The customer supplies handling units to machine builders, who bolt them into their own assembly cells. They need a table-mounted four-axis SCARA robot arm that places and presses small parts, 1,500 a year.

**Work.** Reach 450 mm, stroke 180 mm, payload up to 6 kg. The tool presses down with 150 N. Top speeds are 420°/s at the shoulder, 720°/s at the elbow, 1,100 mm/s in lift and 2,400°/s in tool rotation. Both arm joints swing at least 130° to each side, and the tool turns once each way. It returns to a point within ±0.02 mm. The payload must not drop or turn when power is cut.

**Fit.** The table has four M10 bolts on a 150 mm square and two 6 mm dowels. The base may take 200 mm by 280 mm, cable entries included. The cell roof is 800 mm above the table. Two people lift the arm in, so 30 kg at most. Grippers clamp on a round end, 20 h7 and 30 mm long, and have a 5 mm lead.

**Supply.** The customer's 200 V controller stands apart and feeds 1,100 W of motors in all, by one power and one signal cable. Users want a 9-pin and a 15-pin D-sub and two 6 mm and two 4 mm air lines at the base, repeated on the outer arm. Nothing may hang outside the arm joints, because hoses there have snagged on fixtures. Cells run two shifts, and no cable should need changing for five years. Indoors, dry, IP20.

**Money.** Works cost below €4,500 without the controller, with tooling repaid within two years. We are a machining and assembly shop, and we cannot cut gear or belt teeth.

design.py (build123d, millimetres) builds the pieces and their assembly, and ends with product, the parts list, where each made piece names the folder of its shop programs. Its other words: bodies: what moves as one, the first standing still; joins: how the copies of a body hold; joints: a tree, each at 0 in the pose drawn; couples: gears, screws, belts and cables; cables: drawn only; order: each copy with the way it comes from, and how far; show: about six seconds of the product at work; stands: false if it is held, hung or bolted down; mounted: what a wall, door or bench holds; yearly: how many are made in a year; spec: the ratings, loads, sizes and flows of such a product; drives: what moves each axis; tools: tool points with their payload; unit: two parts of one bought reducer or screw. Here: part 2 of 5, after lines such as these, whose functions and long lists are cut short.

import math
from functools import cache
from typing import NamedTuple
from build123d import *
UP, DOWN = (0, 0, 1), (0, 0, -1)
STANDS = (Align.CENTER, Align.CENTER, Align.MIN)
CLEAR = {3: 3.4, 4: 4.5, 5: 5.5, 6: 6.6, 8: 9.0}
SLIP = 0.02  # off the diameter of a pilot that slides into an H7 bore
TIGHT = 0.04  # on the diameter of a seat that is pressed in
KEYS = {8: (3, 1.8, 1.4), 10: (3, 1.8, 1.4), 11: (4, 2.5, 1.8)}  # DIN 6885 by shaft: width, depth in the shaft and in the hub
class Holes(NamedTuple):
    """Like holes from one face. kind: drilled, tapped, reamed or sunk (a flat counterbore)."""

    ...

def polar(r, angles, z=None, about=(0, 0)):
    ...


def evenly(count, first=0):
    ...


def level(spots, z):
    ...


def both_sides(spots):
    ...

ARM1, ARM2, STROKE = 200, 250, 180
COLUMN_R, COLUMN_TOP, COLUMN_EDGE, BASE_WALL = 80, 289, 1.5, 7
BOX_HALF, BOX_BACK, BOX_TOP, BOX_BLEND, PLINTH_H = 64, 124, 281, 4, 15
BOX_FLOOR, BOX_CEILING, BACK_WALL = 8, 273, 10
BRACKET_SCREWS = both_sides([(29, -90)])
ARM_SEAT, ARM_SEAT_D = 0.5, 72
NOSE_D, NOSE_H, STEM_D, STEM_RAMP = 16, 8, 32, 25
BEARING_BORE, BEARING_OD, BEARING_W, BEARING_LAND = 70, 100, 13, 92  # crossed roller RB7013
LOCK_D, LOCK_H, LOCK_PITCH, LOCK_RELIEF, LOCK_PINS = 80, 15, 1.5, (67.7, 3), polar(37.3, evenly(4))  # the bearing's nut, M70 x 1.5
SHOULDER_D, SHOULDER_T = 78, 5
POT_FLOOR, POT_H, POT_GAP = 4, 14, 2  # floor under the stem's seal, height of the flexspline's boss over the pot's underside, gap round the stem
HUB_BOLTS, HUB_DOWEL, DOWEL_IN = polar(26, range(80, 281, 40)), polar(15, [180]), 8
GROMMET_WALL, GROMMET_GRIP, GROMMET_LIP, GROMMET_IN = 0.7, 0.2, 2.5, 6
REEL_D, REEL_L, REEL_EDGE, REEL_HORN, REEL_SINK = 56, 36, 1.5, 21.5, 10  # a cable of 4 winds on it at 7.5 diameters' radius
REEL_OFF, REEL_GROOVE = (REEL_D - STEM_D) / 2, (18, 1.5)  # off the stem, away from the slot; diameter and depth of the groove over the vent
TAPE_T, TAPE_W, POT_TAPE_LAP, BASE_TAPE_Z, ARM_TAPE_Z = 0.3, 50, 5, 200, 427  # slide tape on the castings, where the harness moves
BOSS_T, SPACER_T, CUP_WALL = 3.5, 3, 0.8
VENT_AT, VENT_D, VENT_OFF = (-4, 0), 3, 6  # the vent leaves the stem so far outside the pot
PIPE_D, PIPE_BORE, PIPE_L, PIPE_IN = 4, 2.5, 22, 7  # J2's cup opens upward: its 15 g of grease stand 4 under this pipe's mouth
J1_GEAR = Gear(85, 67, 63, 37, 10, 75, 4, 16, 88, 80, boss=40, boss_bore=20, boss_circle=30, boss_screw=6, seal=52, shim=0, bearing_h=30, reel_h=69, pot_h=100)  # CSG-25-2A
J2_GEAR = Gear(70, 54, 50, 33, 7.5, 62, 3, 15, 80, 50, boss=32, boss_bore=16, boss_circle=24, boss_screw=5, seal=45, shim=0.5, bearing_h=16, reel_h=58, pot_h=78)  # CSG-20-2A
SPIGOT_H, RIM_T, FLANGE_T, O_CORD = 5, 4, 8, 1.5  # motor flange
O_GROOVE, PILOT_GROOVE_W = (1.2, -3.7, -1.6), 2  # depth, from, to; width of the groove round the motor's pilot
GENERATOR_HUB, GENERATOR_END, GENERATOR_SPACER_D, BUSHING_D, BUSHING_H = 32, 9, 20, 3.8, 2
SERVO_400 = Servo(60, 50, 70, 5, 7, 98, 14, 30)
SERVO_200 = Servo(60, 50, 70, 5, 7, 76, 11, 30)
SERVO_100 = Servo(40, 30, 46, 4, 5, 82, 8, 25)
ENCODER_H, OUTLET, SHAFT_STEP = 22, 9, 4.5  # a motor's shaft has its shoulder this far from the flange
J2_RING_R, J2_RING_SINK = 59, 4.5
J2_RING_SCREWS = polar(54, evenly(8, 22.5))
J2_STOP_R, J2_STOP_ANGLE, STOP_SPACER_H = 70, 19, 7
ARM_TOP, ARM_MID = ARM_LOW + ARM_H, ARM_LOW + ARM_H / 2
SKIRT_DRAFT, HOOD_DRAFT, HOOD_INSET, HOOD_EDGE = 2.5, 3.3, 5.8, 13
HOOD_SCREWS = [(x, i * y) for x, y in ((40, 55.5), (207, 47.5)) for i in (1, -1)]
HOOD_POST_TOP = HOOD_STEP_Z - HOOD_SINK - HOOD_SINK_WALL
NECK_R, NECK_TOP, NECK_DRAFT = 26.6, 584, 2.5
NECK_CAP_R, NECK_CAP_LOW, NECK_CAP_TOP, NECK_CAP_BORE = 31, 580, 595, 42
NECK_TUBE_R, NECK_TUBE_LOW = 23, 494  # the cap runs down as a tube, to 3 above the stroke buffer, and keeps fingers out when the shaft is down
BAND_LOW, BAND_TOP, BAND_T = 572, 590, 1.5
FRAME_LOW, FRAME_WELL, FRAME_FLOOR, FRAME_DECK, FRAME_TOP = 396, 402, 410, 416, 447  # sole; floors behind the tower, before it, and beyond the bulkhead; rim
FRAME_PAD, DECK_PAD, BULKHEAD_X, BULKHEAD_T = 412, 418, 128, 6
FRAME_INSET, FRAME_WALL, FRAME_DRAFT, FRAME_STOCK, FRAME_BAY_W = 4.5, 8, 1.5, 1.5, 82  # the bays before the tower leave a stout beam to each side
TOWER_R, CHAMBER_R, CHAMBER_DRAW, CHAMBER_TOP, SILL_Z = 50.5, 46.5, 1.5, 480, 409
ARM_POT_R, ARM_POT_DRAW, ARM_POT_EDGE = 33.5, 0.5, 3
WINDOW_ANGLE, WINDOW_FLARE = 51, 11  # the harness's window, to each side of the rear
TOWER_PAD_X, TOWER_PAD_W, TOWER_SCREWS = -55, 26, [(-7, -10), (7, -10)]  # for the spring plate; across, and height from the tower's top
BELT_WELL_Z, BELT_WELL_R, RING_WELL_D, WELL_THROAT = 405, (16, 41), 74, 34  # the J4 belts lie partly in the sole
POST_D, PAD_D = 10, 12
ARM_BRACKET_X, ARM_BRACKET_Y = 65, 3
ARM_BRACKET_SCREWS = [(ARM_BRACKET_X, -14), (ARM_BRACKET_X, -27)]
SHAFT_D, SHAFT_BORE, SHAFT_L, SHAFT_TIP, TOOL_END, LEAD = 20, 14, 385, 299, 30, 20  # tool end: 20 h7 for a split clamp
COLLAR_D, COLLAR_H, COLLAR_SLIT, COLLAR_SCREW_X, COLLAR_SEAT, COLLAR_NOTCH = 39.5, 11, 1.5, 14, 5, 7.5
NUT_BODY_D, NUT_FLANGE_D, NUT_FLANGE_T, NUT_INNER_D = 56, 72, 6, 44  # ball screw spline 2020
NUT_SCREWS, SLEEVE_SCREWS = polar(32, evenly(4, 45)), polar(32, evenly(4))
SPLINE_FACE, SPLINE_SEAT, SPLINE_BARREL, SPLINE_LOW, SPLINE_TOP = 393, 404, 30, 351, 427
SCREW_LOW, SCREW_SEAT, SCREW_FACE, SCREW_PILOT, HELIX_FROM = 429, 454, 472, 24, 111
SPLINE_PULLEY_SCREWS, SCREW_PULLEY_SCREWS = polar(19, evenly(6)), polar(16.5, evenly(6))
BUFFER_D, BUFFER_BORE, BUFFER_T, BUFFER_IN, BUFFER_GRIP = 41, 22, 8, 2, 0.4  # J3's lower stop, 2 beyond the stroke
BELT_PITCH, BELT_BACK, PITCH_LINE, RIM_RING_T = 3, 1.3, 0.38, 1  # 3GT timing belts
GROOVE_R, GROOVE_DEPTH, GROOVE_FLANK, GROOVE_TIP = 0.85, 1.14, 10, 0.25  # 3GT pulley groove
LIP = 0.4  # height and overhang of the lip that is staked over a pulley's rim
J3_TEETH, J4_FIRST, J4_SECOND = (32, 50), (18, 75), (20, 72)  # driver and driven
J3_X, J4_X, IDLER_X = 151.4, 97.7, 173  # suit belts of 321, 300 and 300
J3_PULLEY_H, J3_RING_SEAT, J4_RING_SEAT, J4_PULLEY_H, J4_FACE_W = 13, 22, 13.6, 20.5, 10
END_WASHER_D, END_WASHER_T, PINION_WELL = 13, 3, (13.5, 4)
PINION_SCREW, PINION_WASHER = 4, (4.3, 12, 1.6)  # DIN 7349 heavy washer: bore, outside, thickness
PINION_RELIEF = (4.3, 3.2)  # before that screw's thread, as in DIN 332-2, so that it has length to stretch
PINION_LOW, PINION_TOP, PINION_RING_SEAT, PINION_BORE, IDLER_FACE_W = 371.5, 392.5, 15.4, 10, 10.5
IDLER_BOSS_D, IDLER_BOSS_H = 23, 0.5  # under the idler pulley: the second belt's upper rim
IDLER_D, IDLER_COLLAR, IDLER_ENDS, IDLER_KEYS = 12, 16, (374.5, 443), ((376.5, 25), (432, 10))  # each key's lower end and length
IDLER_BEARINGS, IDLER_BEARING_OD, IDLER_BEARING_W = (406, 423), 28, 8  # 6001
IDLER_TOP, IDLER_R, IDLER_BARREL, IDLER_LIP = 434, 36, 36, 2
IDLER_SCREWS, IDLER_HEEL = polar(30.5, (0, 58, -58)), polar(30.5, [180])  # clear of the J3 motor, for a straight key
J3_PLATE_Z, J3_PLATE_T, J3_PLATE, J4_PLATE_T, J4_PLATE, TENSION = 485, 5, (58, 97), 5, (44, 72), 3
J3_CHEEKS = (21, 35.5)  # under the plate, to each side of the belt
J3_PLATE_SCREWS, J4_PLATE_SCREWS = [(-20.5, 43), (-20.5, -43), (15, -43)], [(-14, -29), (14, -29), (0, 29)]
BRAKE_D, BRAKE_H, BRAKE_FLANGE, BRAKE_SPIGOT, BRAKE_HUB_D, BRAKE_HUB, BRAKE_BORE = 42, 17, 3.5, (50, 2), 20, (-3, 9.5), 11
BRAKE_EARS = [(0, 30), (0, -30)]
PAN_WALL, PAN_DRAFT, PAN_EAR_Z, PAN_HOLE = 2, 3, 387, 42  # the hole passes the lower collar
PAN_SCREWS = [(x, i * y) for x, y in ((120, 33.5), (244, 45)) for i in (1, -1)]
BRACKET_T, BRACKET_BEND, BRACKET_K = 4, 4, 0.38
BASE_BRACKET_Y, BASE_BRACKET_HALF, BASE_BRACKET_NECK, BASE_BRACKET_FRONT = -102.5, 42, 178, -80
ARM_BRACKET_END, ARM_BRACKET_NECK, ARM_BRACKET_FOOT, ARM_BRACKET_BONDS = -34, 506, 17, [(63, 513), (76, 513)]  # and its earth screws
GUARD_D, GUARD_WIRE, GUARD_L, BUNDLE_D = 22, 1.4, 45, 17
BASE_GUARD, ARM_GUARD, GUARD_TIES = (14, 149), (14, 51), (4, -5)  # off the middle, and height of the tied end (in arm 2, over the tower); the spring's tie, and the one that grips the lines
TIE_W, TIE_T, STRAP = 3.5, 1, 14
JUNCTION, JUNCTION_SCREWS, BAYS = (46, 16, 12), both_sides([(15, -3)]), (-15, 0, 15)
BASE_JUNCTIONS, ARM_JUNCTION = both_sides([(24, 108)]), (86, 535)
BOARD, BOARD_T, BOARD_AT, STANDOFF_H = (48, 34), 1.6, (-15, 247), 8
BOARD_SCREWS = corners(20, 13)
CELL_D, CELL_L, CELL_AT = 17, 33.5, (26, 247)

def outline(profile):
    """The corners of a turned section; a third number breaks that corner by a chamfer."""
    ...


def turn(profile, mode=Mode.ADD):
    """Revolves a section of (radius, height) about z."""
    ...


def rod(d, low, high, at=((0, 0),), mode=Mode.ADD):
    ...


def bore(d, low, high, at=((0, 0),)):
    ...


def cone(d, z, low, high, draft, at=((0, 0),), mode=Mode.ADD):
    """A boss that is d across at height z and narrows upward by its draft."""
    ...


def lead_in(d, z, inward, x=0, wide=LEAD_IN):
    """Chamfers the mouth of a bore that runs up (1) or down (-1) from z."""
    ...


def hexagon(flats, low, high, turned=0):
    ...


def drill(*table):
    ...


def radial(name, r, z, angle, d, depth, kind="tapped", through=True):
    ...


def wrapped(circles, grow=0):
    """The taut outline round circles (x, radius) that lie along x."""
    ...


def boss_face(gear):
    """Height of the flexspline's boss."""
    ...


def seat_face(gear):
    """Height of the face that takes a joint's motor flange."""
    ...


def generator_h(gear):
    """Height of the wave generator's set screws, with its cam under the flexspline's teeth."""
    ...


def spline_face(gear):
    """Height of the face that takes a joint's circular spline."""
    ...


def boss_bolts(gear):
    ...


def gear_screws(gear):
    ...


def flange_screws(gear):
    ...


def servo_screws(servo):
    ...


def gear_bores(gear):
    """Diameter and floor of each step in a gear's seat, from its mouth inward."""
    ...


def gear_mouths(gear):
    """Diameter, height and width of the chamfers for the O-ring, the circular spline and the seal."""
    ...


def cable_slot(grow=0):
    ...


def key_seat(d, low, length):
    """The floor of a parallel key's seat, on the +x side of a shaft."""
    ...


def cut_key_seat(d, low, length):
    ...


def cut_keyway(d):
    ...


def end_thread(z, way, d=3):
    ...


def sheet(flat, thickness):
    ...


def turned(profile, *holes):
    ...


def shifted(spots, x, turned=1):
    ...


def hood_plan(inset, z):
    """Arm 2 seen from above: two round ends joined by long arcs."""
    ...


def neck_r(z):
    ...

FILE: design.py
NECK_CAP = [(NECK_CAP_BORE / 2, NECK_TUBE_LOW - NECK_CAP_LOW, 0.8), (NECK_TUBE_R, NECK_TUBE_LOW - NECK_CAP_LOW, 0.5), (NECK_TUBE_R, NECK_TOP - NECK_CAP_LOW),
            (27, NECK_TOP - NECK_CAP_LOW), (27, 0, 0.3), (NECK_CAP_R, 0, 0.5),
            (NECK_CAP_R, NECK_CAP_TOP - NECK_CAP_LOW, 2), (NECK_CAP_BORE / 2, NECK_CAP_TOP - NECK_CAP_LOW, 1)]
BAND_GRIP = 0.6  # stretched over the neck and the cap
NECK_BAND = [(neck_r(BAND_LOW) - BAND_GRIP, BAND_LOW - NECK_CAP_LOW), (neck_r(BAND_LOW) + BAND_T, BAND_LOW - NECK_CAP_LOW), (neck_r(BAND_LOW) + BAND_T, -2),
             (NECK_CAP_R + BAND_T, -2, 1.2), (NECK_CAP_R + BAND_T, BAND_TOP - NECK_CAP_LOW), (NECK_CAP_R - BAND_GRIP, BAND_TOP - NECK_CAP_LOW),
             (NECK_CAP_R - BAND_GRIP, 0), (neck_r(NECK_CAP_LOW) - BAND_GRIP, 0)]


def make_neck_cap():
    return turned(NECK_CAP)


def make_neck_band():
    return turned(NECK_BAND)


# ================================================================ inside J1 and J2
def shoulder_h(gear):
    return gear.bearing_h + BEARING_W


def stem_end(gear):
    return boss_face(gear) - gear.shim


def spigot_end(gear):
    return boss_face(gear) + BOSS_T - 0.5


def lock_thread(gear):
    """Where the thread for the bearing's nut starts, and where its relief starts and ends, under the bearing."""
    relief = gear.bearing_h + 0.5
    return gear.bearing_h - LOCK_H - 1.5, relief - LOCK_RELIEF[1], relief


def stem_waist(gear):
    """A stem under a wide boss is thinned where the harness winds round it."""
    head = gear.pot_h - POT_FLOOR
    return [(gear.boss / 2, head), (STEM_D / 2, head - (gear.boss - STEM_D) / 2 / math.tan(math.radians(STEM_RAMP))), (STEM_D / 2, shoulder_h(gear) + SHOULDER_T)]


def output_shaft_profile(gear, undercut=True, stock=0):
    """stock: what the lathe leaves a side on the bearing's seat and the seal's track."""
    nose, r, root, track, spigot = (NOSE_D - SLIP) / 2, BEARING_BORE / 2, LOCK_RELIEF[0] / 2, gear.boss / 2 + stock, (gear.boss_bore - SLIP) / 2
    (start, low, high), shoulder = lock_thread(gear), shoulder_h(gear)
    end = [(root, -ARM_SEAT, 0.5), (root, start)] if start > 0 else [(root, start)]
    relief = [(root, low), (root, high)] if undercut else []
    stem = stem_waist(gear)[::-1] if undercut and gear.boss > STEM_D else [(track, shoulder + SHOULDER_T)]
    return [(0, -NOSE_H), (nose, -NOSE_H, 1), (nose, -ARM_SEAT), *end, (r, start + r - root), (r, low), *relief, (r + stock, high), (r + stock, shoulder), (SHOULDER_D / 2, shoulder, 0.3),
            (SHOULDER_D / 2, shoulder + SHOULDER_T, 0.8), *stem, (track, stem_end(gear), 0.7), (spigot, stem_end(gear)), (spigot, spigot_end(gear), 0.5), (0, spigot_end(gear))]


HUB_HOLES = [Holes("hub bolts", level(HUB_BOLTS, -ARM_SEAT), UP, 8, 16, "tapped"), Holes("hub dowel", level(HUB_DOWEL, -ARM_SEAT), UP, 5 - SLIP, DOWEL_IN, "reamed")]
PIPE_SEAT = Holes("vent pipe", level([VENT_AT], spigot_end(J2_GEAR)), DOWN, PIPE_D, PIPE_IN, "reamed")


def boss_holes(gear):
    return [Holes("flexspline bolts", level(boss_bolts(gear), stem_end(gear)), DOWN, gear.boss_screw, 2 * gear.boss_screw, "tapped"),
            Holes("air vent", level([VENT_AT], spigot_end(gear)), DOWN, VENT_D, spigot_end(gear) - gear.pot_h + VENT_OFF + VENT_D / 2)]


def vent_hole(gear):
    return radial("air vent", gear.boss / 2, gear.pot_h - VENT_OFF, 180, VENT_D, gear.boss / 2 + VENT_AT[0] + 2, "drilled", False)


def reel_hole(gear):
    return radial("reel", STEM_D / 2, gear.reel_h, 180, 4, 8, through=False)


def output_shaft(gear, *holes):
    """Carries arm 1 in the crossed roller bearing; the harness winds on a reel round its stem and leaves by the slot."""
    with BuildPart() as shaft:
        turn(output_shaft_profile(gear))
        extrude(Pos(0, 0, -ARM_SEAT) * cable_slot(), amount=ARM_SEAT + shoulder_h(gear) + SHOULDER_T, dir=UP, mode=Mode.SUBTRACT)
        drill(*HUB_HOLES, *boss_holes(gear), vent_hole(gear), reel_hole(gear), *holes)
    return shaft.part


def make_j1_output_shaft():
    return output_shaft(J1_GEAR)


def make_j2_output_shaft():
    return output_shaft(J2_GEAR, PIPE_SEAT)


def bearing_nut_profile(bore_d=BEARING_BORE):
    mouth = (BEARING_BORE - bore_d) / 2 + 0.2
    return [(bore_d / 2, 0, mouth), (LOCK_D / 2, 0, 0.8), (LOCK_D / 2, LOCK_H, 0.5), (bore_d / 2, LOCK_H, mouth)]


LOCK_HOLES = Holes("pin spanner", level(LOCK_PINS, 0), UP, 3, 4)


def make_bearing_nut():
    """Clamps the bearing's inner ring, whatever its width, and runs in the hub's seal."""
    return turned(bearing_nut_profile(), LOCK_HOLES)


def grommet_outside():
    with BuildPart() as body:
        extrude(cable_slot(GROMMET_LIP), amount=GROMMET_LIP, dir=UP)
        extrude(cable_slot(GROMMET_GRIP), amount=GROMMET_IN, dir=DOWN, taper=1)
        bore(STEM_D + 1, 0, GROMMET_LIP)
    return body.part


def make_slot_grommet():
    """Lines each mouth of a joint's slot; z = 0 under its lip."""
    with BuildPart() as grommet:
        extrude(cable_slot(GROMMET_LIP), amount=GROMMET_LIP, dir=UP)
        extrude(cable_slot(GROMMET_GRIP), amount=GROMMET_IN, dir=DOWN, taper=1)
        extrude(Pos(0, 0, GROMMET_LIP) * cable_slot(-GROMMET_WALL), amount=GROMMET_LIP + GROMMET_IN + 1, dir=DOWN, taper=0.6, mode=Mode.SUBTRACT)
        fillet(grommet.faces().sort_by(Axis.Z)[-1].inner_wires()[0].edges(), GROMMET_LIP - 0.3)
        bore(STEM_D + 1, 0, GROMMET_LIP)
    return grommet.part


REEL = [(0, -REEL_L / 2), (REEL_D / 2, -REEL_L / 2, REEL_EDGE), (REEL_D / 2, REEL_L / 2, REEL_EDGE), (0, REEL_L / 2)]
REEL_HOLES = [radial("screw", REEL_D / 2, 0, 180, CLEAR[4], REEL_D - STEM_D, "drilled"), radial("screw head", REEL_D / 2, 0, 180, 8, REEL_SINK, "sunk", False)]


def reel_seat():
    """The stem's seat, open toward the slot, where it cuts the reel's horns short."""
    d, deep = REEL_GROOVE
    with BuildSketch() as seat:
        SlotCenterPoint(((REEL_OFF + REEL_HORN) / 2, 0), (REEL_OFF, 0), STEM_D)
        with Locations((REEL_OFF + (d - STEM_D) / 2 - deep, 0)):
            Circle(d / 2)
        with Locations((REEL_HORN + d / 2, 0)):
            SlotCenterToCenter(REEL_D - d, d, rotation=90)
    return seat.sketch


def make_harness_reel():
    """A crescent that turns with the stem and keeps the harness off it; built about its own axis."""
    with BuildPart() as reel:
        turn(REEL)
        extrude(reel_seat(), amount=REEL_L / 2, both=True, mode=Mode.SUBTRACT)
        drill(*REEL_HOLES)
    return reel.part


def flex_washer_flat(gear, od, hole, at):
    with BuildSketch() as flat:
        Circle(od / 2)
        with Locations(at):
            Circle(hole / 2, mode=Mode.SUBTRACT)
        with Locations(*boss_bolts(gear)):
            Circle(gear.boss_screw / 2 + 0.2, mode=Mode.SUBTRACT)
    return flat.sketch


def grip_ring_flat():
    return flex_washer_flat(J2_GEAR, J2_GEAR.boss, J2_GEAR.boss_bore + 0.6, (0, 0))


def make_grip_ring():
    """A hard shim between J2's flexspline and its shaft, fitted dry."""
    return sheet(grip_ring_flat(), J2_GEAR.shim)


def vented_spacer_flat(gear):
    return flex_washer_flat(gear, gear.boss + 3, PIPE_D + 0.5, VENT_AT)


def make_j1_vented_spacer():
    return sheet(vented_spacer_flat(J1_GEAR), SPACER_T)


def make_j2_vented_spacer():
    return sheet(vented_spacer_flat(J2_GEAR), SPACER_T)


def motor_flange_profile(gear, grooved=True):
    """z = 0 on the face that meets the casting. One O-ring seals the spigot, another the motor's pilot."""
    spigot, rim, boss = (gear.seat - SLIP) / 2, gear.seat / 2 + 10, gear.seat / 2 + 1
    floor, hole, recess, (_, start, end) = gear.seat / 2 - O_GROOVE[0], GENERATOR_HUB / 2 + 2, FLANGE_T - 3.5, O_GROOVE
    pilot, ledge = SERVO_400.pilot / 2, FLANGE_T - O_GROOVE[0]
    groove = [(spigot, start), (floor, start), (floor, end), (spigot, end)] if grooved else []
    return [(hole, -SPIGOT_H, 0.5), (spigot, -SPIGOT_H, 0.5), *groove, (spigot, 0), (rim, 0, 0.3),
            (rim, RIM_T, 0.5), (boss, RIM_T), (boss, FLANGE_T, 0.5), (pilot + PILOT_GROOVE_W, FLANGE_T), (pilot + PILOT_GROOVE_W, ledge), (pilot, ledge, 0.3), (pilot, recess), (hole, recess)]


def motor_flange_holes(gear):
    return [Holes("flange screws", level(flange_screws(gear), RIM_T), DOWN, CLEAR[4], RIM_T, through=True),
            Holes("motor screws, blind to keep the grease in", level(servo_screws(SERVO_400), FLANGE_T), DOWN, 5, 9.5, "tapped")]


def make_j1_motor_flange():
    return turned(motor_flange_profile(J1_GEAR), *motor_flange_holes(J1_GEAR))


def make_j2_motor_flange():
    return turned(motor_flange_profile(J2_GEAR), *motor_flange_holes(J2_GEAR))


BRASS_BUSHING = [(0, 0), (BUSHING_D / 2, 0), (BUSHING_D / 2, BUSHING_H, 0.2), (0, BUSHING_H)]


def make_brass_bushing():
    return turned(BRASS_BUSHING)


def tube_profile(bore_d, od, length):
    return [(bore_d / 2, 0), (od / 2, 0, 0.3), (od / 2, length, 0.3), (bore_d / 2, length)]


STOP_SPACER = tube_profile(8.5, 13, STOP_SPACER_H)
VENT_PIPE = [(PIPE_BORE / 2, 0), ((PIPE_D + TIGHT) / 2, 0, 0.3), ((PIPE_D + TIGHT) / 2, PIPE_L), (PIPE_BORE / 2, PIPE_L)]


def generator_spacer(gear):
    """Sets the cam's depth in the flexspline: it fills the motor's shaft from the shoulder to the wave generator's hub."""
    length = seat_face(gear) + FLANGE_T - SHAFT_STEP - generator_h(gear) - GENERATOR_END
    r = (SERVO_400.shaft + 0.1) / 2
    return [(r, 0, 0.4), (GENERATOR_SPACER_D / 2, 0, 0.3), (GENERATOR_SPACER_D / 2, length, 0.3), (r, length, 0.4)]


def make_j1_generator_spacer():
    return turned(generator_spacer(J1_GEAR))


def make_j2_generator_spacer():
    return turned(generator_spacer(J2_GEAR))


def make_stop_spacer():
    return turned(STOP_SPACER)


def make_vent_pipe():
    return turned(VENT_PIPE)


# ================================================================ arm 2 frame
TOWER_TOP = ARM_TOP + seat_face(J2_GEAR)
J3_POSTS, J4_PADS, IDLER_PADS = shifted(J3_PLATE_SCREWS, J3_X), shifted(J4_PLATE_SCREWS, J4_X), shifted(IDLER_SCREWS, IDLER_X)
FRAME_BOSSES = [  # across, machined top, places
    (9, HOOD_POST_TOP, HOOD_SCREWS), (POST_D, J3_PLATE_Z, J3_POSTS), (PAD_D, FRAME_PAD, J4_PADS), (PAD_D, DECK_PAD, IDLER_PADS + shifted(IDLER_HEEL, IDLER_X))]
BRACKET_PAD, PAD_CUT = (ARM_BRACKET_X - 6, -14, 30, 42), (ARM_BRACKET_X, -14, 20, 32)  # centre, width and length: as cast, and the cutter's pass
TOWER_PAD = Pos(TOWER_PAD_X, 0, TOWER_TOP) * Rot(0, FRAME_DRAFT, 0)
J2_SHOULDER = ARM_TOP + shoulder_h(J2_GEAR)


@cache
def belt_well():
    """What the lower die leaves open in the sole: room for the first J4 belt and the spline nut's flange."""
    sole = FRAME_LOW - FRAME_STOCK
    with BuildPart() as well:
        extrude(Pos(0, 0, sole) * wrapped(list(zip((J4_X, IDLER_X), BELT_WELL_R)), 0.5), amount=BELT_WELL_Z - sole, dir=UP, taper=PAN_DRAFT)
        fillet(well.edges().group_by(Axis.Z)[-1], 1.5)
        cone(RING_WELL_D + 0.5, SPLINE_SEAT, sole, SPLINE_SEAT - FRAME_STOCK, FRAME_DRAFT, [(ARM2, 0)])
        with BuildSketch(Plane.XY.offset(sole)):
            with Locations(((IDLER_X + ARM2) / 2, 0)):
                Rectangle(ARM2 - IDLER_X, WELL_THROAT)
        extrude(amount=SPLINE_SEAT - FRAME_LOW, taper=PAN_DRAFT)
    return well.part


@cache
def frame_outside():
    """The frame as its dies form it, with stock on every face that is machined. Its thick floor and side beams keep the quill from twisting it."""
    sole, sill = FRAME_LOW - FRAME_STOCK, SILL_Z + 4
    with BuildPart() as hollow:
        for x0, x1, floor in ((-100, -42, FRAME_WELL), (36, BULKHEAD_X - BULKHEAD_T / 2, FRAME_FLOOR), (BULKHEAD_X + BULKHEAD_T / 2, 320, FRAME_DECK), (-62, -26, sill - 1.5)):
            with BuildSketch(Plane.XY.offset(floor)) as pocket:
                add(hood_plan(FRAME_INSET + FRAME_WALL + (x0 == -62) * 0.5, 0))
                with Locations(((x0 + x1) / 2, 0)):
                    Rectangle(x1 - x0, FRAME_BAY_W if x0 > 0 else 200, mode=Mode.INTERSECT)
                Circle(J2_RING_R if floor == FRAME_WELL else CHAMBER_R, mode=Mode.SUBTRACT)
                fillet([v for v in pocket.vertices() if min(abs(v.X - x0), abs(v.X - x1)) < 0.01], 3)
            with BuildPart(mode=Mode.PRIVATE) as well:
                extrude(pocket.sketch, amount=FRAME_TOP + 1 - floor, taper=-FRAME_DRAFT)
                fillet(well.edges().group_by(Axis.Z)[0], 2)
            add(well.part)
    with BuildPart() as frame:
        extrude(hood_plan(FRAME_INSET, sole), amount=FRAME_TOP - sole, taper=SKIRT_DRAFT)
        add(hollow.part, mode=Mode.SUBTRACT)
        cone(2 * TOWER_R, TOWER_TOP, FRAME_WELL, TOWER_TOP + FRAME_STOCK, FRAME_DRAFT)
        for d, top, spots in (*FRAME_BOSSES, (NUT_FLANGE_D + 1, DECK_PAD, [(ARM2, 0)])):
            cone(d, top, BELT_WELL_Z, top + FRAME_STOCK, FRAME_DRAFT, spots)
        # Pads for the connector bracket and the spring plate
        with BuildSketch(Plane.XY.offset(BELT_WELL_Z)):
            with Locations(BRACKET_PAD[:2]):
                RectangleRounded(*BRACKET_PAD[2:], 2)
        extrude(amount=FRAME_PAD + FRAME_STOCK - BELT_WELL_Z, taper=FRAME_DRAFT)
        with BuildSketch(Plane.XY.offset(TOWER_TOP)) as pad:
            with Locations((TOWER_PAD_X, 0)):
                RectangleRounded(14, TOWER_PAD_W, 2, align=(Align.MIN, Align.CENTER))
        extrude(pad.sketch, amount=TOWER_TOP - SILL_Z, dir=DOWN, taper=-FRAME_DRAFT)
        # Cored from above: gear seat, spline nut seat, and the ways to the belts
        for d, floor in gear_bores(J2_GEAR):
            cone(d - 2 * FRAME_STOCK, TOWER_TOP, ARM_TOP + floor + FRAME_STOCK * (floor > J2_GEAR.pot_h), TOWER_TOP + 5, -FRAME_DRAFT, mode=Mode.SUBTRACT)
        for d, x in ((NUT_BODY_D - 4, ARM2), (IDLER_BARREL + 2 * TENSION, IDLER_X), (26, J4_X)):
            cone(d, BELT_WELL_Z, sole, FRAME_TOP, -2, [(x, 0)], Mode.SUBTRACT)
        add(belt_well(), mode=Mode.SUBTRACT)
    return frame.part


def window_plan():
    jamb = [(CHAMBER_R - 7, WINDOW_ANGLE + WINDOW_FLARE), (CHAMBER_R + 2.5, WINDOW_ANGLE - 1), (CHAMBER_R + 12, WINDOW_ANGLE + WINDOW_FLARE - 1), (75, 25)]
    side = [polar(r, [180 - angle])[0] for r, angle in jamb]
    with BuildSketch() as plan:
        Polygon((0, 0), *side, *((x, -y) for x, y in reversed(side)), align=None)
        fillet([v for v in plan.vertices() if CHAMBER_R < math.hypot(v.X, v.Y) < TOWER_R], 4)
    return plan.sketch


def frame_window():
    """The harness's way out of the tower into the rear of the hood; its jambs and its head are rounded off."""
    with BuildPart() as window:
        with BuildSketch(Plane.XZ) as section:
            Polygon((CHAMBER_R - 8, SILL_Z + 4), (62, SILL_Z + 4), (62, CHAMBER_TOP + 10), (CHAMBER_R + 3, CHAMBER_TOP), (CHAMBER_R - 8, CHAMBER_TOP), align=None)
            fillet([v for v in section.vertices() if v.Y > CHAMBER_TOP - 1 and CHAMBER_R < v.X < 60], 8)
        revolve(axis=Axis.Z)
        extrude(Pos(0, 0, SILL_Z) * window_plan(), amount=TOWER_TOP - SILL_Z, dir=UP, mode=Mode.INTERSECT)
    return window.part


@cache
def frame_room():
    """What the sand core leaves open: the bearing's seat, the harness chamber round the gear pot, and its window."""
    seat, land = BEARING_OD / 2 - FRAME_STOCK, BEARING_LAND / 2 - FRAME_STOCK
    shoulder, floor = J2_SHOULDER - FRAME_STOCK, ARM_TOP + J2_GEAR.pot_h
    with BuildPart() as room:
        turn([(0, FRAME_LOW - 5), (seat, FRAME_LOW - 5), (seat, shoulder), (land, shoulder), (land, SILL_Z + 2), (CHAMBER_R, SILL_Z + 4),
              (CHAMBER_R - CHAMBER_DRAW, CHAMBER_TOP, 3), (ARM_POT_R + ARM_POT_DRAW, CHAMBER_TOP, 3), (ARM_POT_R, floor, ARM_POT_EDGE), (0, floor)])
        add(frame_window())
    return room.part


FRAME_TOP_HOLES = [
    Holes("J2 motor flange", level(flange_screws(J2_GEAR), TOWER_TOP), DOWN, 4, 8, "tapped"),
    Holes("J2 circular spline", level(gear_screws(J2_GEAR), ARM_TOP + spline_face(J2_GEAR)), DOWN, 3, 9, "tapped"),
    Holes("hood", level(HOOD_SCREWS, HOOD_POST_TOP), DOWN, 4, 9, "tapped"),
    Holes("J3 motor plate", level(J3_POSTS, J3_PLATE_Z), DOWN, 4, 9, "tapped"),
    Holes("idler and screw nut", level(IDLER_PADS + shifted(SLEEVE_SCREWS, ARM2), DECK_PAD), DOWN, 4, 9.5, "tapped"),
    Holes("J4 plate and connector bracket", level(J4_PADS + ARM_BRACKET_SCREWS, FRAME_PAD), DOWN, 4, 8, "tapped"),
]
FRAME_SOLE_HOLES = [
    Holes("elbow ring", level(J2_RING_SCREWS, FRAME_LOW), UP, 4, 8, "tapped"),
    Holes("bottom cover", level(PAN_SCREWS, FRAME_LOW), UP, 4, 8.5, "tapped"),
    Holes("stop bolt", [(J2_STOP_R, 0, FRAME_LOW)], UP, 8, FRAME_PAD + FRAME_STOCK - FRAME_LOW, "tapped", True),
    Holes("spline nut", level(shifted(NUT_SCREWS, ARM2), SPLINE_SEAT), UP, 4, DECK_PAD + FRAME_STOCK - SPLINE_SEAT, "tapped", True),
]
FRAME_REAR_HOLES = Holes("spring plate", [tuple((TOWER_PAD * Pos(0, y, z)).position) for y, z in TOWER_SCREWS], tuple(Plane(TOWER_PAD).x_dir), 4, 7.5, "tapped")


def make_arm_2_frame():
    with BuildPart() as frame:
        add(frame_outside())
        add(frame_room(), mode=Mode.SUBTRACT)
        with Locations((100, 0, FRAME_LOW)):
            Box(500, 200, TOWER_TOP - FRAME_LOW, align=STANDS, mode=Mode.INTERSECT)
        for d, top, spots in FRAME_BOSSES:
            bore(d + 0.2, top, top + FRAME_STOCK, spots)
        with BuildSketch(Plane.XY.offset(FRAME_PAD)):
            with Locations(PAD_CUT[:2]):
                SlotCenterToCenter(PAD_CUT[3], PAD_CUT[2], rotation=90)
        extrude(amount=FRAME_STOCK, mode=Mode.SUBTRACT)
        for d, floor in gear_bores(J2_GEAR):
            bore(d, ARM_TOP + floor, TOWER_TOP)
        for d, height, wide in gear_mouths(J2_GEAR):
            lead_in(d, ARM_TOP + height, -1, wide=wide)
        bore(BEARING_OD, FRAME_LOW, J2_SHOULDER)
        bore(BEARING_LAND, FRAME_LOW, SILL_Z + 5)
        lead_in(BEARING_OD, FRAME_LOW, 1)
        # The spline nut's seat, faced on both sides
        for d, low, high in ((RING_WELL_D, FRAME_LOW, SPLINE_SEAT), (NUT_BODY_D, SPLINE_SEAT, DECK_PAD), (RING_WELL_D, DECK_PAD, DECK_PAD + FRAME_STOCK)):
            bore(d, low, high, [(ARM2, 0)])
        lead_in(NUT_BODY_D, SPLINE_SEAT, 1, ARM2)
        drill(*FRAME_TOP_HOLES, *FRAME_SOLE_HOLES, FRAME_REAR_HOLES)
    return frame.part


# ================================================================ belt drives
def pulley_r(teeth):
    """Outside radius: the belt's cords run a little above it."""
    return teeth * BELT_PITCH / (2 * math.pi) - PITCH_LINE

def pulley_section(teeth):
    """Toothed pulley stock: round-bottomed 3GT grooves with rounded lips; a tooth stands on +x, over the keyway."""
    tip, flank = pulley_r(teeth), math.radians(GROOVE_FLANK)
    foot = (tip - GROOVE_DEPTH + GROOVE_R * (1 - math.sin(flank)), GROOVE_R * math.cos(flank))
    mouth = (foot[0] + 1, foot[1] + math.tan(flank))
    with BuildSketch() as groove:
        with BuildLine():
            bottom = ThreePointArc(foot, (tip - GROOVE_DEPTH, 0), (foot[0], -foot[1]))
            Polyline(bottom @ 1, (mouth[0], -mouth[1]), mouth, foot)
        make_face()
    with BuildSketch() as section:
        with Locations(Rot(0, 0, 180 / teeth)):
            Circle(tip)
            with PolarLocations(0, teeth):
                add(groove.sketch, mode=Mode.SUBTRACT)
        fillet([v for v in section.vertices() if math.hypot(v.X, v.Y) > tip - 0.01], GROOVE_TIP)
    return section.sketch


def toothed(profile, teeth, *holes, keyed=0):
    """A length of pulley stock, turned to a section."""
    heights = [z for _, z, *_ in profile]
    with BuildPart() as pulley:
        extrude(Pos(0, 0, min(heights)) * pulley_section(teeth), amount=max(heights) - min(heights), dir=UP)
        turn([(r + (r == pulley_r(teeth)), *rest) for r, *rest in profile], Mode.INTERSECT)
        if keyed:
            cut_keyway(keyed)
        drill(*holes)
    return pulley.part


def lip(r, inner, z, way, staked):
    """From a rim's seat at z to an inner radius: the lip over the rim, or the collar of like volume that it is staked from."""
    if staked:
        return [(r, z), (r + LIP, z), (r + LIP, z + way * LIP), (inner, z + way * LIP)]
    high = round(LIP * ((r + LIP) ** 2 - inner**2) / (r**2 - inner**2), 2)
    return [(r, z + way * high, 0.2) if r - inner > 1 else (r, z + way * high), (inner, z + way * high)]


def motor_pulley_profile(teeth, bore_d, seat, face, length, staked):
    """A toothed band between two seats for the rims; a long pulley has a hub that reaches to the shaft's shoulder."""
    r, top, hole = (seat + TIGHT) / 2, RIM_RING_T + face, bore_d / 2
    hub = r - 0.2 if length > top + RIM_RING_T else 0
    low, high = lip(r, hole, 0, -1, staked)[::-1], lip(r, hub or hole, top + RIM_RING_T, 1, staked)
    end = [high[-1], (hub, length, 0.2), (hole, length, 0.3)] if hub else [(*high[-1], 0.3)]
    return [(*low[0], 0.3), *low[1:], (r, RIM_RING_T), (pulley_r(teeth), RIM_RING_T), (pulley_r(teeth), top), (r, top), *high[:-1], *end]


J3_FACE_W = J3_PULLEY_H - 2 * RIM_RING_T
J3_PULLEY_BLANK, J3_MOTOR_PULLEY = (motor_pulley_profile(J3_TEETH[0], SERVO_200.shaft + SLIP, J3_RING_SEAT, J3_FACE_W, J3_PULLEY_H, staked) for staked in (False, True))
J4_PULLEY_BLANK, J4_MOTOR_PULLEY = (motor_pulley_profile(J4_FIRST[0], SERVO_100.shaft + SLIP, J4_RING_SEAT, J4_FACE_W, J4_PULLEY_H, staked) for staked in (False, True))


def make_j3_motor_pulley(profile=J3_MOTOR_PULLEY):
    return toothed(profile, J3_TEETH[0], keyed=SERVO_200.shaft)


def make_j4_motor_pulley(profile=J4_MOTOR_PULLEY):
    return toothed(profile, J4_FIRST[0], keyed=SERVO_100.shaft)


def rim_profile(seat, teeth):
    od = round(2 * pulley_r(teeth) + 5)
    return [(seat / 2, 0), (od / 2, 0), (od / 2, RIM_RING_T, 0.2), (seat / 2, RIM_RING_T)]


J3_RIM, J4_RIM, PINION_RIM = rim_profile(J3_RING_SEAT, J3_TEETH[0]), rim_profile(J4_RING_SEAT, J4_FIRST[0]), rim_profile(PINION_RING_SEAT, J4_SECOND[0])


def make_j3_pulley_rim():
    return turned(J3_RIM)


def make_j4_pulley_rim():
    return turned(J4_RIM)


def make_pinion_rim():
    return turned(PINION_RIM)


def wheel_profile(teeth, bore_d, high):
    return [(bore_d / 2, 0, 0.5), (pulley_r(teeth), 0), (pulley_r(teeth), high), (bore_d / 2, high, 0.5)]


SPLINE_PULLEY_H, BUFFER_SEAT = SPLINE_FACE - PINION_LOW, J3_PULLEY_H - BUFFER_IN
SPLINE_PULLEY = wheel_profile(J4_SECOND[1], SPLINE_BARREL + SLIP, SPLINE_PULLEY_H)
SCREW_PULLEY = [*wheel_profile(J3_TEETH[1], SCREW_PILOT + SLIP, J3_PULLEY_H)[:3], (BUFFER_D / 2, J3_PULLEY_H, 0.3), (BUFFER_D / 2, BUFFER_SEAT), (SHAFT_D / 2 + 0.5, BUFFER_SEAT),
                (SHAFT_D / 2 + 0.5, 2.5), ((SCREW_PILOT + SLIP) / 2, 2.5)]
SCREW_PULLEY_HOLES = [Holes("nut screws", level(SCREW_PULLEY_SCREWS, BUFFER_SEAT), DOWN, CLEAR[4], BUFFER_SEAT, through=True),
                      Holes("nut screw heads", level(SCREW_PULLEY_SCREWS, BUFFER_SEAT), DOWN, 7.5, 4.5, "sunk")]
SPLINE_PULLEY_HOLES = [Holes("nut screws", level(SPLINE_PULLEY_SCREWS, SPLINE_PULLEY_H), DOWN, CLEAR[4], SPLINE_PULLEY_H, through=True)]


def make_screw_pulley():
    return toothed(SCREW_PULLEY, J3_TEETH[1], *SCREW_PULLEY_HOLES)


def make_spline_pulley():
    return toothed(SPLINE_PULLEY, J4_SECOND[1], *SPLINE_PULLEY_HOLES)


def ring_flat(od, bore_d):
    with BuildSketch() as flat:
        Circle(od / 2)
        Circle(bore_d / 2, mode=Mode.SUBTRACT)
    return flat.sketch


BUFFER_FLAT, END_WASHER_FLAT = (BUFFER_D + BUFFER_GRIP, BUFFER_BORE), (END_WASHER_D, CLEAR[3])


def make_stroke_buffer():
    """Catches the upper collar if the shaft overruns or is let fall."""
    return sheet(ring_flat(*BUFFER_FLAT), BUFFER_T)


def make_end_washer():
    return sheet(ring_flat(*END_WASHER_FLAT), END_WASHER_T)


IDLER_PULLEY = [(PINION_BORE / 2, 0, 0.5), (IDLER_BOSS_D / 2, 0, 0.3), (IDLER_BOSS_D / 2, IDLER_BOSS_H), (pulley_r(J4_FIRST[1]), IDLER_BOSS_H),
                *wheel_profile(J4_FIRST[1], PINION_BORE, IDLER_FACE_W)[2:]]
IDLER_PULLEY_HOLES = [Holes("lightening", polar(21, evenly(5, 36), IDLER_BOSS_H), UP, 14, IDLER_FACE_W - IDLER_BOSS_H, through=True)]


def make_idler_pulley():
    """Its smooth boss guides the second belt, and keeps that belt's edge off the holes and the teeth."""
    return toothed(IDLER_PULLEY, J4_FIRST[1], *IDLER_PULLEY_HOLES, keyed=PINION_BORE)


PINION_W, PINION_SEAT_R, PINION_FLOOR = PINION_TOP - PINION_LOW, (PINION_RING_SEAT + TIGHT) / 2, PINION_WELL[1] - RIM_RING_T - LIP
PINION_BLANK, PINION = ([(PINION_BORE / 2, PINION_FLOOR), (PINION_WELL[0] / 2, PINION_FLOOR), *lip(PINION_SEAT_R, PINION_WELL[0] / 2, -RIM_RING_T, -1, staked)[::-1], (PINION_SEAT_R, 0),
                         *wheel_profile(J4_SECOND[0], PINION_BORE, PINION_W)[1:]] for staked in (False, True))


def make_idler_pinion(profile=PINION):
    """z = 0 at the foot of its teeth; the shaft's end screw lies in its well."""
    return toothed(profile, J4_SECOND[0], keyed=PINION_BORE)


IDLER_L, IDLER_JOURNAL = IDLER_ENDS[1] - IDLER_ENDS[0], IDLER_D + 0.01  # the journal is ground to 12 k5
IDLER_STEPS = [z - IDLER_ENDS[0] for z in (PINION_TOP + IDLER_FACE_W, IDLER_BEARINGS[0], IDLER_BEARINGS[1] + IDLER_BEARING_W - 0.5)]  # collar, journal, brake's seat
IDLER_SHAFT = [(0, 0), ((PINION_BORE - SLIP) / 2, 0, 0.5), ((PINION_BORE - SLIP) / 2, IDLER_STEPS[0]), (IDLER_COLLAR / 2, IDLER_STEPS[0], 0.3), (IDLER_COLLAR / 2, IDLER_STEPS[1], 0.3),
               (IDLER_JOURNAL / 2, IDLER_STEPS[1]), (IDLER_JOURNAL / 2, IDLER_STEPS[2], 0.3), ((BRAKE_BORE - SLIP) / 2, IDLER_STEPS[2]), ((BRAKE_BORE - SLIP) / 2, IDLER_L, 0.5), (0, IDLER_L)]
IDLER_SEATS = [(d, low - IDLER_ENDS[0], length) for d, (low, length) in zip((PINION_BORE, BRAKE_BORE), IDLER_KEYS)]
IDLER_SHAFT_HOLES = [Holes("relief", [(0, 0, 0)], UP, *PINION_RELIEF, "sunk"), end_thread(PINION_RELIEF[1], UP, PINION_SCREW), end_thread(IDLER_L, DOWN)]


def make_idler_shaft():
    """Each end screw draws what is keyed on its side against the collar."""
    with BuildPart() as shaft:
        turn(IDLER_SHAFT)
        for seat in IDLER_SEATS:
            cut_key_seat(*seat)
        drill(*IDLER_SHAFT_HOLES)
    return shaft.part


IDLER_SPACER = tube_profile(IDLER_D + 0.1, IDLER_COLLAR, IDLER_BEARINGS[1] - IDLER_BEARINGS[0] - IDLER_BEARING_W)


def make_idler_spacer():
    return turned(IDLER_SPACER)


# Both outer rings slide in the bore, so the wave washer's force runs through both bearings to the lip
IDLER_H, IDLER_LAND, IDLER_SEAT = IDLER_TOP - DECK_PAD, IDLER_BEARINGS[0] - DECK_PAD, (IDLER_BEARING_OD + SLIP) / 2
IDLER_HOUSING = [(12, IDLER_LAND - IDLER_LIP), (IDLER_BARREL / 2, IDLER_LAND - IDLER_LIP, 0.5), (IDLER_BARREL / 2, 0), (IDLER_R, 0, 0.5), (IDLER_R, IDLER_H, 0.5),
                 (BRAKE_SPIGOT[0] / 2, IDLER_H, 0.3), (BRAKE_SPIGOT[0] / 2, IDLER_H - BRAKE_SPIGOT[1]), (IDLER_SEAT, IDLER_H - BRAKE_SPIGOT[1], 0.5), (IDLER_SEAT, IDLER_LAND), (12, IDLER_LAND)]
IDLER_HOUSING_HOLES = [Holes("brake", level(BRAKE_EARS, IDLER_H), DOWN, 4, 8, "tapped")]


def tension_slots(spots):
    with BuildSketch() as slots:
        with Locations(*spots):
            SlotCenterToCenter(TENSION, CLEAR[4])
    return slots.sketch


def make_idler_housing():
    with BuildPart() as housing:
        turn(IDLER_HOUSING)
        extrude(tension_slots(IDLER_SCREWS), amount=IDLER_H, dir=UP, mode=Mode.SUBTRACT)
        drill(*IDLER_HOUSING_HOLES)
    return housing.part


def j4_plate_flat():
    with BuildSketch() as flat:
        RectangleRounded(*J4_PLATE, 5)
        Circle(SERVO_100.pilot / 2 + 0.2, mode=Mode.SUBTRACT)
        add(tension_slots(J4_PLATE_SCREWS), mode=Mode.SUBTRACT)
    return flat.sketch


def j3_plate_outline():
    with BuildSketch() as shape:
        RectangleRounded(*J3_PLATE, 5)
    return shape.sketch


# The motor's pulley and the brake's hub are stacked against the shaft's shoulder
J3_FACE, J4_FACE = J3_PLATE_Z + J3_PLATE_T, FRAME_PAD + J4_PLATE_T
J3_PULLEY_Z, J4_PULLEY_Z = J3_FACE - SHAFT_STEP - LIP - J3_PULLEY_H, J4_FACE - SHAFT_STEP - J4_PULLEY_H
J3_CHEEK_H = J3_PLATE_Z - (J3_PULLEY_Z - LIP + BRAKE_HUB[0])
J3_PLATE_HOLES = [Holes("motor screws", level(servo_screws(SERVO_200), J3_PLATE_T), DOWN, 5, 9.5, "tapped"), Holes("brake screws", level(BRAKE_EARS, -J3_CHEEK_H), UP, 4, 8, "tapped")]
J4_PLATE_HOLES = [Holes("motor screws", level(servo_screws(SERVO_100), J4_PLATE_T), DOWN, 4, J4_PLATE_T, "tapped", True)]


def make_j3_motor_plate():
    """One bore centres the motor's pilot above and, between two cheeks, the brake's spigot below."""
    inner, outer = J3_CHEEKS
    with BuildPart() as plate:
        extrude(j3_plate_outline(), amount=J3_PLATE_T, dir=UP)
        with Locations(*((0, side * (inner + outer) / 2, -J3_CHEEK_H) for side in (1, -1))):
            Box(J3_PLATE[0], outer - inner, J3_CHEEK_H, align=STANDS)
        bore(SERVO_200.pilot, -J3_CHEEK_H, J3_PLATE_T)
        lead_in(SERVO_200.pilot, J3_PLATE_T, -1, wide=0.4)
        lead_in(SERVO_200.pilot, -J3_CHEEK_H, 1, wide=0.4)
        extrude(tension_slots(J3_PLATE_SCREWS), amount=J3_PLATE_T, dir=UP, mode=Mode.SUBTRACT)
        drill(*J3_PLATE_HOLES)
    return plate.part


def make_j4_motor_plate():
    with BuildPart() as plate:
        extrude(j4_plate_flat(), amount=J4_PLATE_T, dir=UP)
        drill(*J4_PLATE_HOLES)
    return plate.part


SLEEVE_H = SCREW_SEAT - DECK_PAD
NUT_SLEEVE = [(NUT_BODY_D / 2, 0, 0.7), (NUT_FLANGE_D / 2, 0, 0.5), (NUT_FLANGE_D / 2, SLEEVE_H, 0.5), (NUT_BODY_D / 2, SLEEVE_H, 0.7)]
NUT_SLEEVE_HOLES = Holes("nut screws", level(SLEEVE_SCREWS, SLEEVE_H), DOWN, CLEAR[4], SLEEVE_H, through=True)


def make_screw_nut_sleeve():
    """One H7 bore takes the outer rings of both nuts, and so puts them in line."""
    return turned(NUT_SLEEVE, NUT_SLEEVE_HOLES)


COLLAR = [((SHAFT_D + SLIP) / 2, 0, 0.5), (COLLAR_D / 2, 0, 0.8), (COLLAR_D / 2, COLLAR_H, 0.8), ((SHAFT_D + SLIP) / 2, COLLAR_H, 0.5)]
COLLAR_CHORD = 17
COLLAR_HOLES = [Holes("clamp screw", [(COLLAR_SCREW_X, COLLAR_SEAT, COLLAR_H / 2)], (0, -1, 0), CLEAR[4], COLLAR_SEAT - COLLAR_SLIT / 2, through=True),
                Holes("clamp thread", [(COLLAR_SCREW_X, -COLLAR_SLIT / 2, COLLAR_H / 2)], (0, -1, 0), 4, COLLAR_CHORD - 1, "tapped", True)]


def collar_notch():
    """Room for the clamp screw's head, open to the rim."""
    with BuildSketch(Plane.XZ.offset(-COLLAR_SEAT)) as notch:
        with Locations((COLLAR_SCREW_X + 5, COLLAR_H / 2)):
            SlotCenterToCenter(10, COLLAR_NOTCH)
    return notch.sketch


def make_stop_collar():
    with BuildPart() as collar:
        turn(COLLAR)
        with Locations((COLLAR_D / 2, 0, 0)):
            Box(COLLAR_D, COLLAR_SLIT, COLLAR_H, align=STANDS, mode=Mode.SUBTRACT)
        extrude(collar_notch(), amount=COLLAR_CHORD, dir=(0, 1, 0), mode=Mode.SUBTRACT)
        drill(*COLLAR_HOLES)
    return collar.part


# ================================================================ spring plates and board
def bent(web, foot, *holes):
    """An angle of plate, drilled after bending. The web lies in XY and runs along +y; the foot stands up from its end. Both are sketched from the angle's outer corner."""
    r = BRACKET_BEND + BRACKET_T
    half = foot.bounding_box().size.X / 2
    with BuildPart() as angle:
        extrude(web, amount=BRACKET_T, dir=UP)
        extrude(Plane.XZ * foot, amount=BRACKET_T, dir=(0, 1, 0))
        with BuildSketch(Plane.YZ):
            with Locations((r, r)):
                Circle(r)
                Circle(BRACKET_BEND, mode=Mode.SUBTRACT)
            Rectangle(r, r, align=Align.MIN, mode=Mode.INTERSECT)
        extrude(amount=half, both=True)
        drill(*holes)
    return angle.part


def leg(points, slots=()):
    """One leg of an angle, from the end of its bend; the corners away from the bend are rounded."""
    with BuildSketch() as shape:
        Polygon(*points, align=None)
        fillet([v for v in shape.vertices() if v.Y > points[0][1] + 1], 2)
        if slots:
            with Locations(*slots):
                Rectangle(BRACKET_T, TIE_W + 1.5, mode=Mode.SUBTRACT)
    return shape.sketch


def web_holes(name, spots, d, kind="drilled"):
    return Holes(name, level(spots, 0), UP, d, BRACKET_T, kind, True)


def foot_holes(spots, d, kind="drilled"):
    return Holes("foot", [(x, 0, z) for x, z in spots], (0, 1, 0), d, BRACKET_T, kind, True)


def mirrored(side):
    return side + [(-x, y) for x, y in reversed(side)]


def guard_slots(off, heights):
    """Slots for the ties of two cable springs; each tie goes round the plate's edge on its other side."""
    return both_sides([(off - (STRAP + BRACKET_T) / 2, y) for y in heights])


def base_bracket_legs():
    """Hangs from the rear box's ceiling and shields J1's loop: battery and board behind it, cable springs at its waist, sockets below; y runs downward."""
    r, half, (off, guard_z), (x, z) = BRACKET_BEND + BRACKET_T, BASE_BRACKET_HALF, BASE_GUARD, BASE_JUNCTIONS[0]
    waist, neck, front = off + STRAP / 2, BOX_CEILING - BASE_BRACKET_NECK, BASE_BRACKET_FRONT - BASE_BRACKET_Y
    wide, hip, end = x + JUNCTION[0] / 2, BOX_CEILING - z - JUNCTION[1] / 2, BOX_CEILING - z + JUNCTION[1] / 2 + 1
    slots = [(CELL_AT[0] + i * (STRAP + BRACKET_T) / 2, BOX_CEILING - CELL_AT[1]) for i in (1, -1)] + guard_slots(off, [BOX_CEILING - guard_z - h for h in GUARD_TIES])
    return leg(mirrored([(half, r), (half, neck), (waist, neck), (waist, hip), (wide, hip), (wide, end)]), slots), leg(mirrored([(half, r), (half, front)]))


BASE_BRACKET_HOLES = [
    web_holes("board standoffs", [(BOARD_AT[0] + x, BOX_CEILING - BOARD_AT[1] + y) for x, y in BOARD_SCREWS], 4.2),
    web_holes("sockets", [(x + u, BOX_CEILING - z + v) for x, z in BASE_JUNCTIONS for u, v in JUNCTION_SCREWS], CLEAR[3]),
    foot_holes([(x, y - BASE_BRACKET_Y) for x, y in BRACKET_SCREWS], 4, "tapped"),
]


def make_base_spring_plate():
    return bent(*base_bracket_legs(), *BASE_BRACKET_HOLES)


def arm_spring_plate_flat():
    """A tee that stands on the rear of arm 2's tower; y counts from the tower's top."""
    (off, top), stem, low = ARM_GUARD, TOWER_PAD_W / 2 - 1, TOWER_SCREWS[0][1] - 5
    heights = [top - h for h in GUARD_TIES]
    with BuildSketch() as flat:
        Polygon(*mirrored([(stem, low), (stem, min(heights) - 6), (off + STRAP / 2, min(heights) - 6), (off + STRAP / 2, max(heights) + 6)]), align=None)
        fillet(flat.vertices(), 3)
        with Locations(*guard_slots(off, heights)):
            Rectangle(BRACKET_T, TIE_W + 1.5, mode=Mode.SUBTRACT)
        with Locations(*TOWER_SCREWS):
            Circle(CLEAR[4] / 2, mode=Mode.SUBTRACT)
    return flat.sketch


def make_arm_spring_plate():
    return sheet(arm_spring_plate_flat(), BRACKET_T)


ARM_WEB_FRONT = ARM_BRACKET_Y + BRACKET_T


def arm_bracket_legs():
    """Stands on the arm 2 frame, before the tower; y runs upward."""
    r, half, end = BRACKET_BEND + BRACKET_T, ARM_BRACKET_FOOT / 2, ARM_WEB_FRONT - ARM_BRACKET_END
    neck, top, front = ARM_BRACKET_NECK - FRAME_PAD, ARM_JUNCTION[1] + JUNCTION[1] / 2 - FRAME_PAD, ARM_JUNCTION[0] + JUNCTION[0] / 2 - ARM_BRACKET_X
    return leg([(half, r), (half, neck), (front, neck), (front, top), (-half, top), (-half, r)]), leg(mirrored([(half, r), (half, end)]))


ARM_BRACKET_HOLES = [
    web_holes("socket", [(ARM_JUNCTION[0] - ARM_BRACKET_X + u, ARM_JUNCTION[1] - FRAME_PAD + v) for u, v in JUNCTION_SCREWS], CLEAR[3]),
    web_holes("earth screws", [(x - ARM_BRACKET_X, z - FRAME_PAD) for x, z in ARM_BRACKET_BONDS], 4, "tapped"),
    foot_holes([(0, ARM_WEB_FRONT - y) for _, y in ARM_BRACKET_SCREWS], CLEAR[4]),
]


def make_connector_bracket():
    return bent(*arm_bracket_legs(), *ARM_BRACKET_HOLES)


def make_cable_spring():
    with BuildPart() as spring:
        rod(GUARD_D, 0, GUARD_L)
        bore(GUARD_D - 2 * GUARD_WIRE, 0, GUARD_L)
    return spring.part


def make_battery_board():
    with BuildPart() as board:
        with BuildSketch():
            Rectangle(*BOARD)
            with Locations(*BOARD_SCREWS):
                Circle(1.6, mode=Mode.SUBTRACT)
        extrude(amount=BOARD_T)
    return board.part


# ================================================================ bought: fasteners
def shank(d, length):
    tip = min(0.12 * d, 0.6)
    return [(0, -length), (d / 2, -length, tip), (d / 2, 0)]


def key_socket(flats, top, depth):
    with BuildSketch(Plane.XY.offset(top)) as socket:
        RegularPolygon(flats / 2, 6, major_radius=False)
    extrude(socket.sketch, amount=-depth, mode=Mode.SUBTRACT)


@cache
def make_cap_screw(d, length):
    head, key = {3: (5.5, 2.5), 4: (7, 3), 5: (8.5, 4), 6: (10, 5), 8: (13, 6), 10: (16, 8)}[d]
    with BuildPart() as screw:
        turn([*shank(d, length), (head / 2, 0), (head / 2, d, d / 10), (0, d)])
        key_socket(key, d, 0.55 * d)
    return screw.part


@cache
def make_pan_screw(d, length):
    head, high = {3: (5.6, 2.4), 4: (8, 3.1)}[d]
    with BuildPart() as screw:
        turn([*shank(d, length), (head / 2, 0), (head / 2, 0.45 * high), (0.3 * head, high), (0, high)])
        with Locations((0, 0, 0.4 * high)):
            for turned_by in (0, 90):
                Box(0.55 * head, 0.2 * d, high, rotation=(0, 0, turned_by), align=STANDS, mode=Mode.SUBTRACT)
    return screw.part


def make_button_screw(d, length):
    with BuildPart() as screw:
        turn([*shank(d, length), (0.95 * d, 0), (0.95 * d, 0.25), (0.86 * d, 0.22 * d), (0.4 * d, 0.55 * d), (0, 0.55 * d)])
        key_socket({3: 2, 4: 2.5}[d], 0.55 * d, 0.35 * d)
    return screw.part


@cache
def make_set_screw(d, length):
    with BuildPart() as screw:
        turn([*shank(d, length), (0, 0)])
        key_socket(d / 2, 0, 0.39 * length)
    return screw.part


@cache
def make_ring(bore_d, od, high):
    with BuildPart() as ring:
        rod(od, 0, high)
        bore(bore_d, 0, high)
    return ring.part


@cache
def make_nut(d, flats, high):
    with BuildPart() as nut:
        hexagon(flats, 0, high, 30)
        turn([(0, 0), (0.58 * flats, 0, 0.07 * flats), (0.58 * flats, high, 0.07 * flats), (0, high)], Mode.INTERSECT)
        bore(d, 0, high)
    return nut.part


def make_press_nut(d, neck, sunk, body, high):
    return turned([(d / 2, -sunk), (neck / 2, -sunk), (neck / 2, 0), (body / 2, 0), (body / 2, high), (d / 2, high)])


def make_pin(d, length):
    return turned([(0, 0), (d / 2, 0, 0.5), (d / 2, length, 0.5), (0, length)])


def make_key(d, length):
    """A parallel key as it lies in its shaft; z = 0 at its lower end."""
    with BuildPart() as key:
        extrude(key_seat(d, 0, length), amount=KEYS[d][0], dir=(1, 0, 0))
    return key.part


def spigot_ring(gear):
    """Bore of the O-ring on a motor flange's spigot."""
    return gear.seat - 2.5


def make_o_ring(bore_d):
    with BuildPart() as ring:
        Torus((bore_d + O_CORD) / 2, O_CORD / 2)
    return ring.part


def make_cable_tie(d):
    """Drawn tight round a body of diameter d that lies on a spring plate (y = 0), and across the plate's back."""
    def loop(grow):
        r, x, back = d / 2 + grow, STRAP / 2 + grow, -BRACKET_T - grow
        lean = math.degrees(math.atan2(-d / 2, x) + math.acos(r / math.hypot(x, d / 2)))
        with BuildSketch() as shape:
            with BuildLine():
                arc = CenterArc((0, d / 2), r, lean, 180 - 2 * lean)
                Polyline(arc @ 1, (-x, 0), (-x, back), (x, back), (x, 0), arc @ 0)
            make_face()
        return shape.sketch

    with BuildPart() as tie:
        extrude(loop(TIE_T) - loop(0), amount=TIE_W / 2, both=True)
        with Locations((0, -BRACKET_T - TIE_T - 1.5, 0)):
            Box(5, 3, 5)
    return tie.part


def make_j1_wall_tape():
    """Runs from the spring plate along one side of the rear box, round the column, and back along the other side."""
    with BuildSketch() as plan:
        Circle(COLUMN_R - BASE_WALL)
        Rectangle(2 * (BOX_HALF - BASE_WALL), BOX_BACK, align=(Align.CENTER, Align.MAX))
    with BuildPart() as tape:
        with BuildSketch(Plane.XY.offset(BASE_TAPE_Z)):
            add(plan.sketch)
            offset(plan.sketch, -TAPE_T, mode=Mode.SUBTRACT)
        extrude(amount=TAPE_W)
        split(bisect_by=Plane.XZ.offset(-BASE_BRACKET_Y), keep=Keep.BOTTOM)
    return tape.part


def arm_chamber(less):
    """The room of J2's loop, with its window, so far inside its walls."""
    sill = SILL_Z + 4
    with BuildPart() as room:
        turn([(0, sill), (CHAMBER_R - less, sill), (CHAMBER_R - CHAMBER_DRAW - less, CHAMBER_TOP), (0, CHAMBER_TOP)])
        with BuildSketch(Plane.XY.offset(sill)):
            add(window_plan())
            if less:
                offset(amount=-less)
        extrude(amount=CHAMBER_TOP - sill, dir=UP)
    return room.part


def make_j2_wall_tape():
    """Runs round the chamber, and out round both jambs of its window."""
    with BuildPart() as tape:
        add(arm_chamber(0))
        add(arm_chamber(TAPE_T), mode=Mode.SUBTRACT)
        rod(2 * TOWER_R + 1, ARM_TAPE_Z, ARM_TAPE_Z + TAPE_W, mode=Mode.INTERSECT)
    return tape.part


def make_pot_tape(r, edge, draw=0):
    """Snipped and folded over the edge of a gear's pot; z = 0 on the pot's floor."""
    high, lap = CHAMBER_TOP - ARM_TOP - J2_GEAR.pot_h, edge + POT_TAPE_LAP
    with BuildSketch() as pot:
        Polygon(*outline([(0, 0), (r, 0, edge), (r + draw, high), (0, high)]), align=None)
    with BuildPart() as tape:
        with BuildSketch(Plane.XZ):
            offset(pot.sketch, TAPE_T)
            add(pot.sketch, mode=Mode.SUBTRACT)
            with Locations((r, 0)):
                Rectangle(2 * lap, 2 * lap, mode=Mode.INTERSECT)
        revolve(axis=Axis.Z)
    return tape.part


SADDLE_FLOOR, SADDLE_BRIDGE = 3, 2
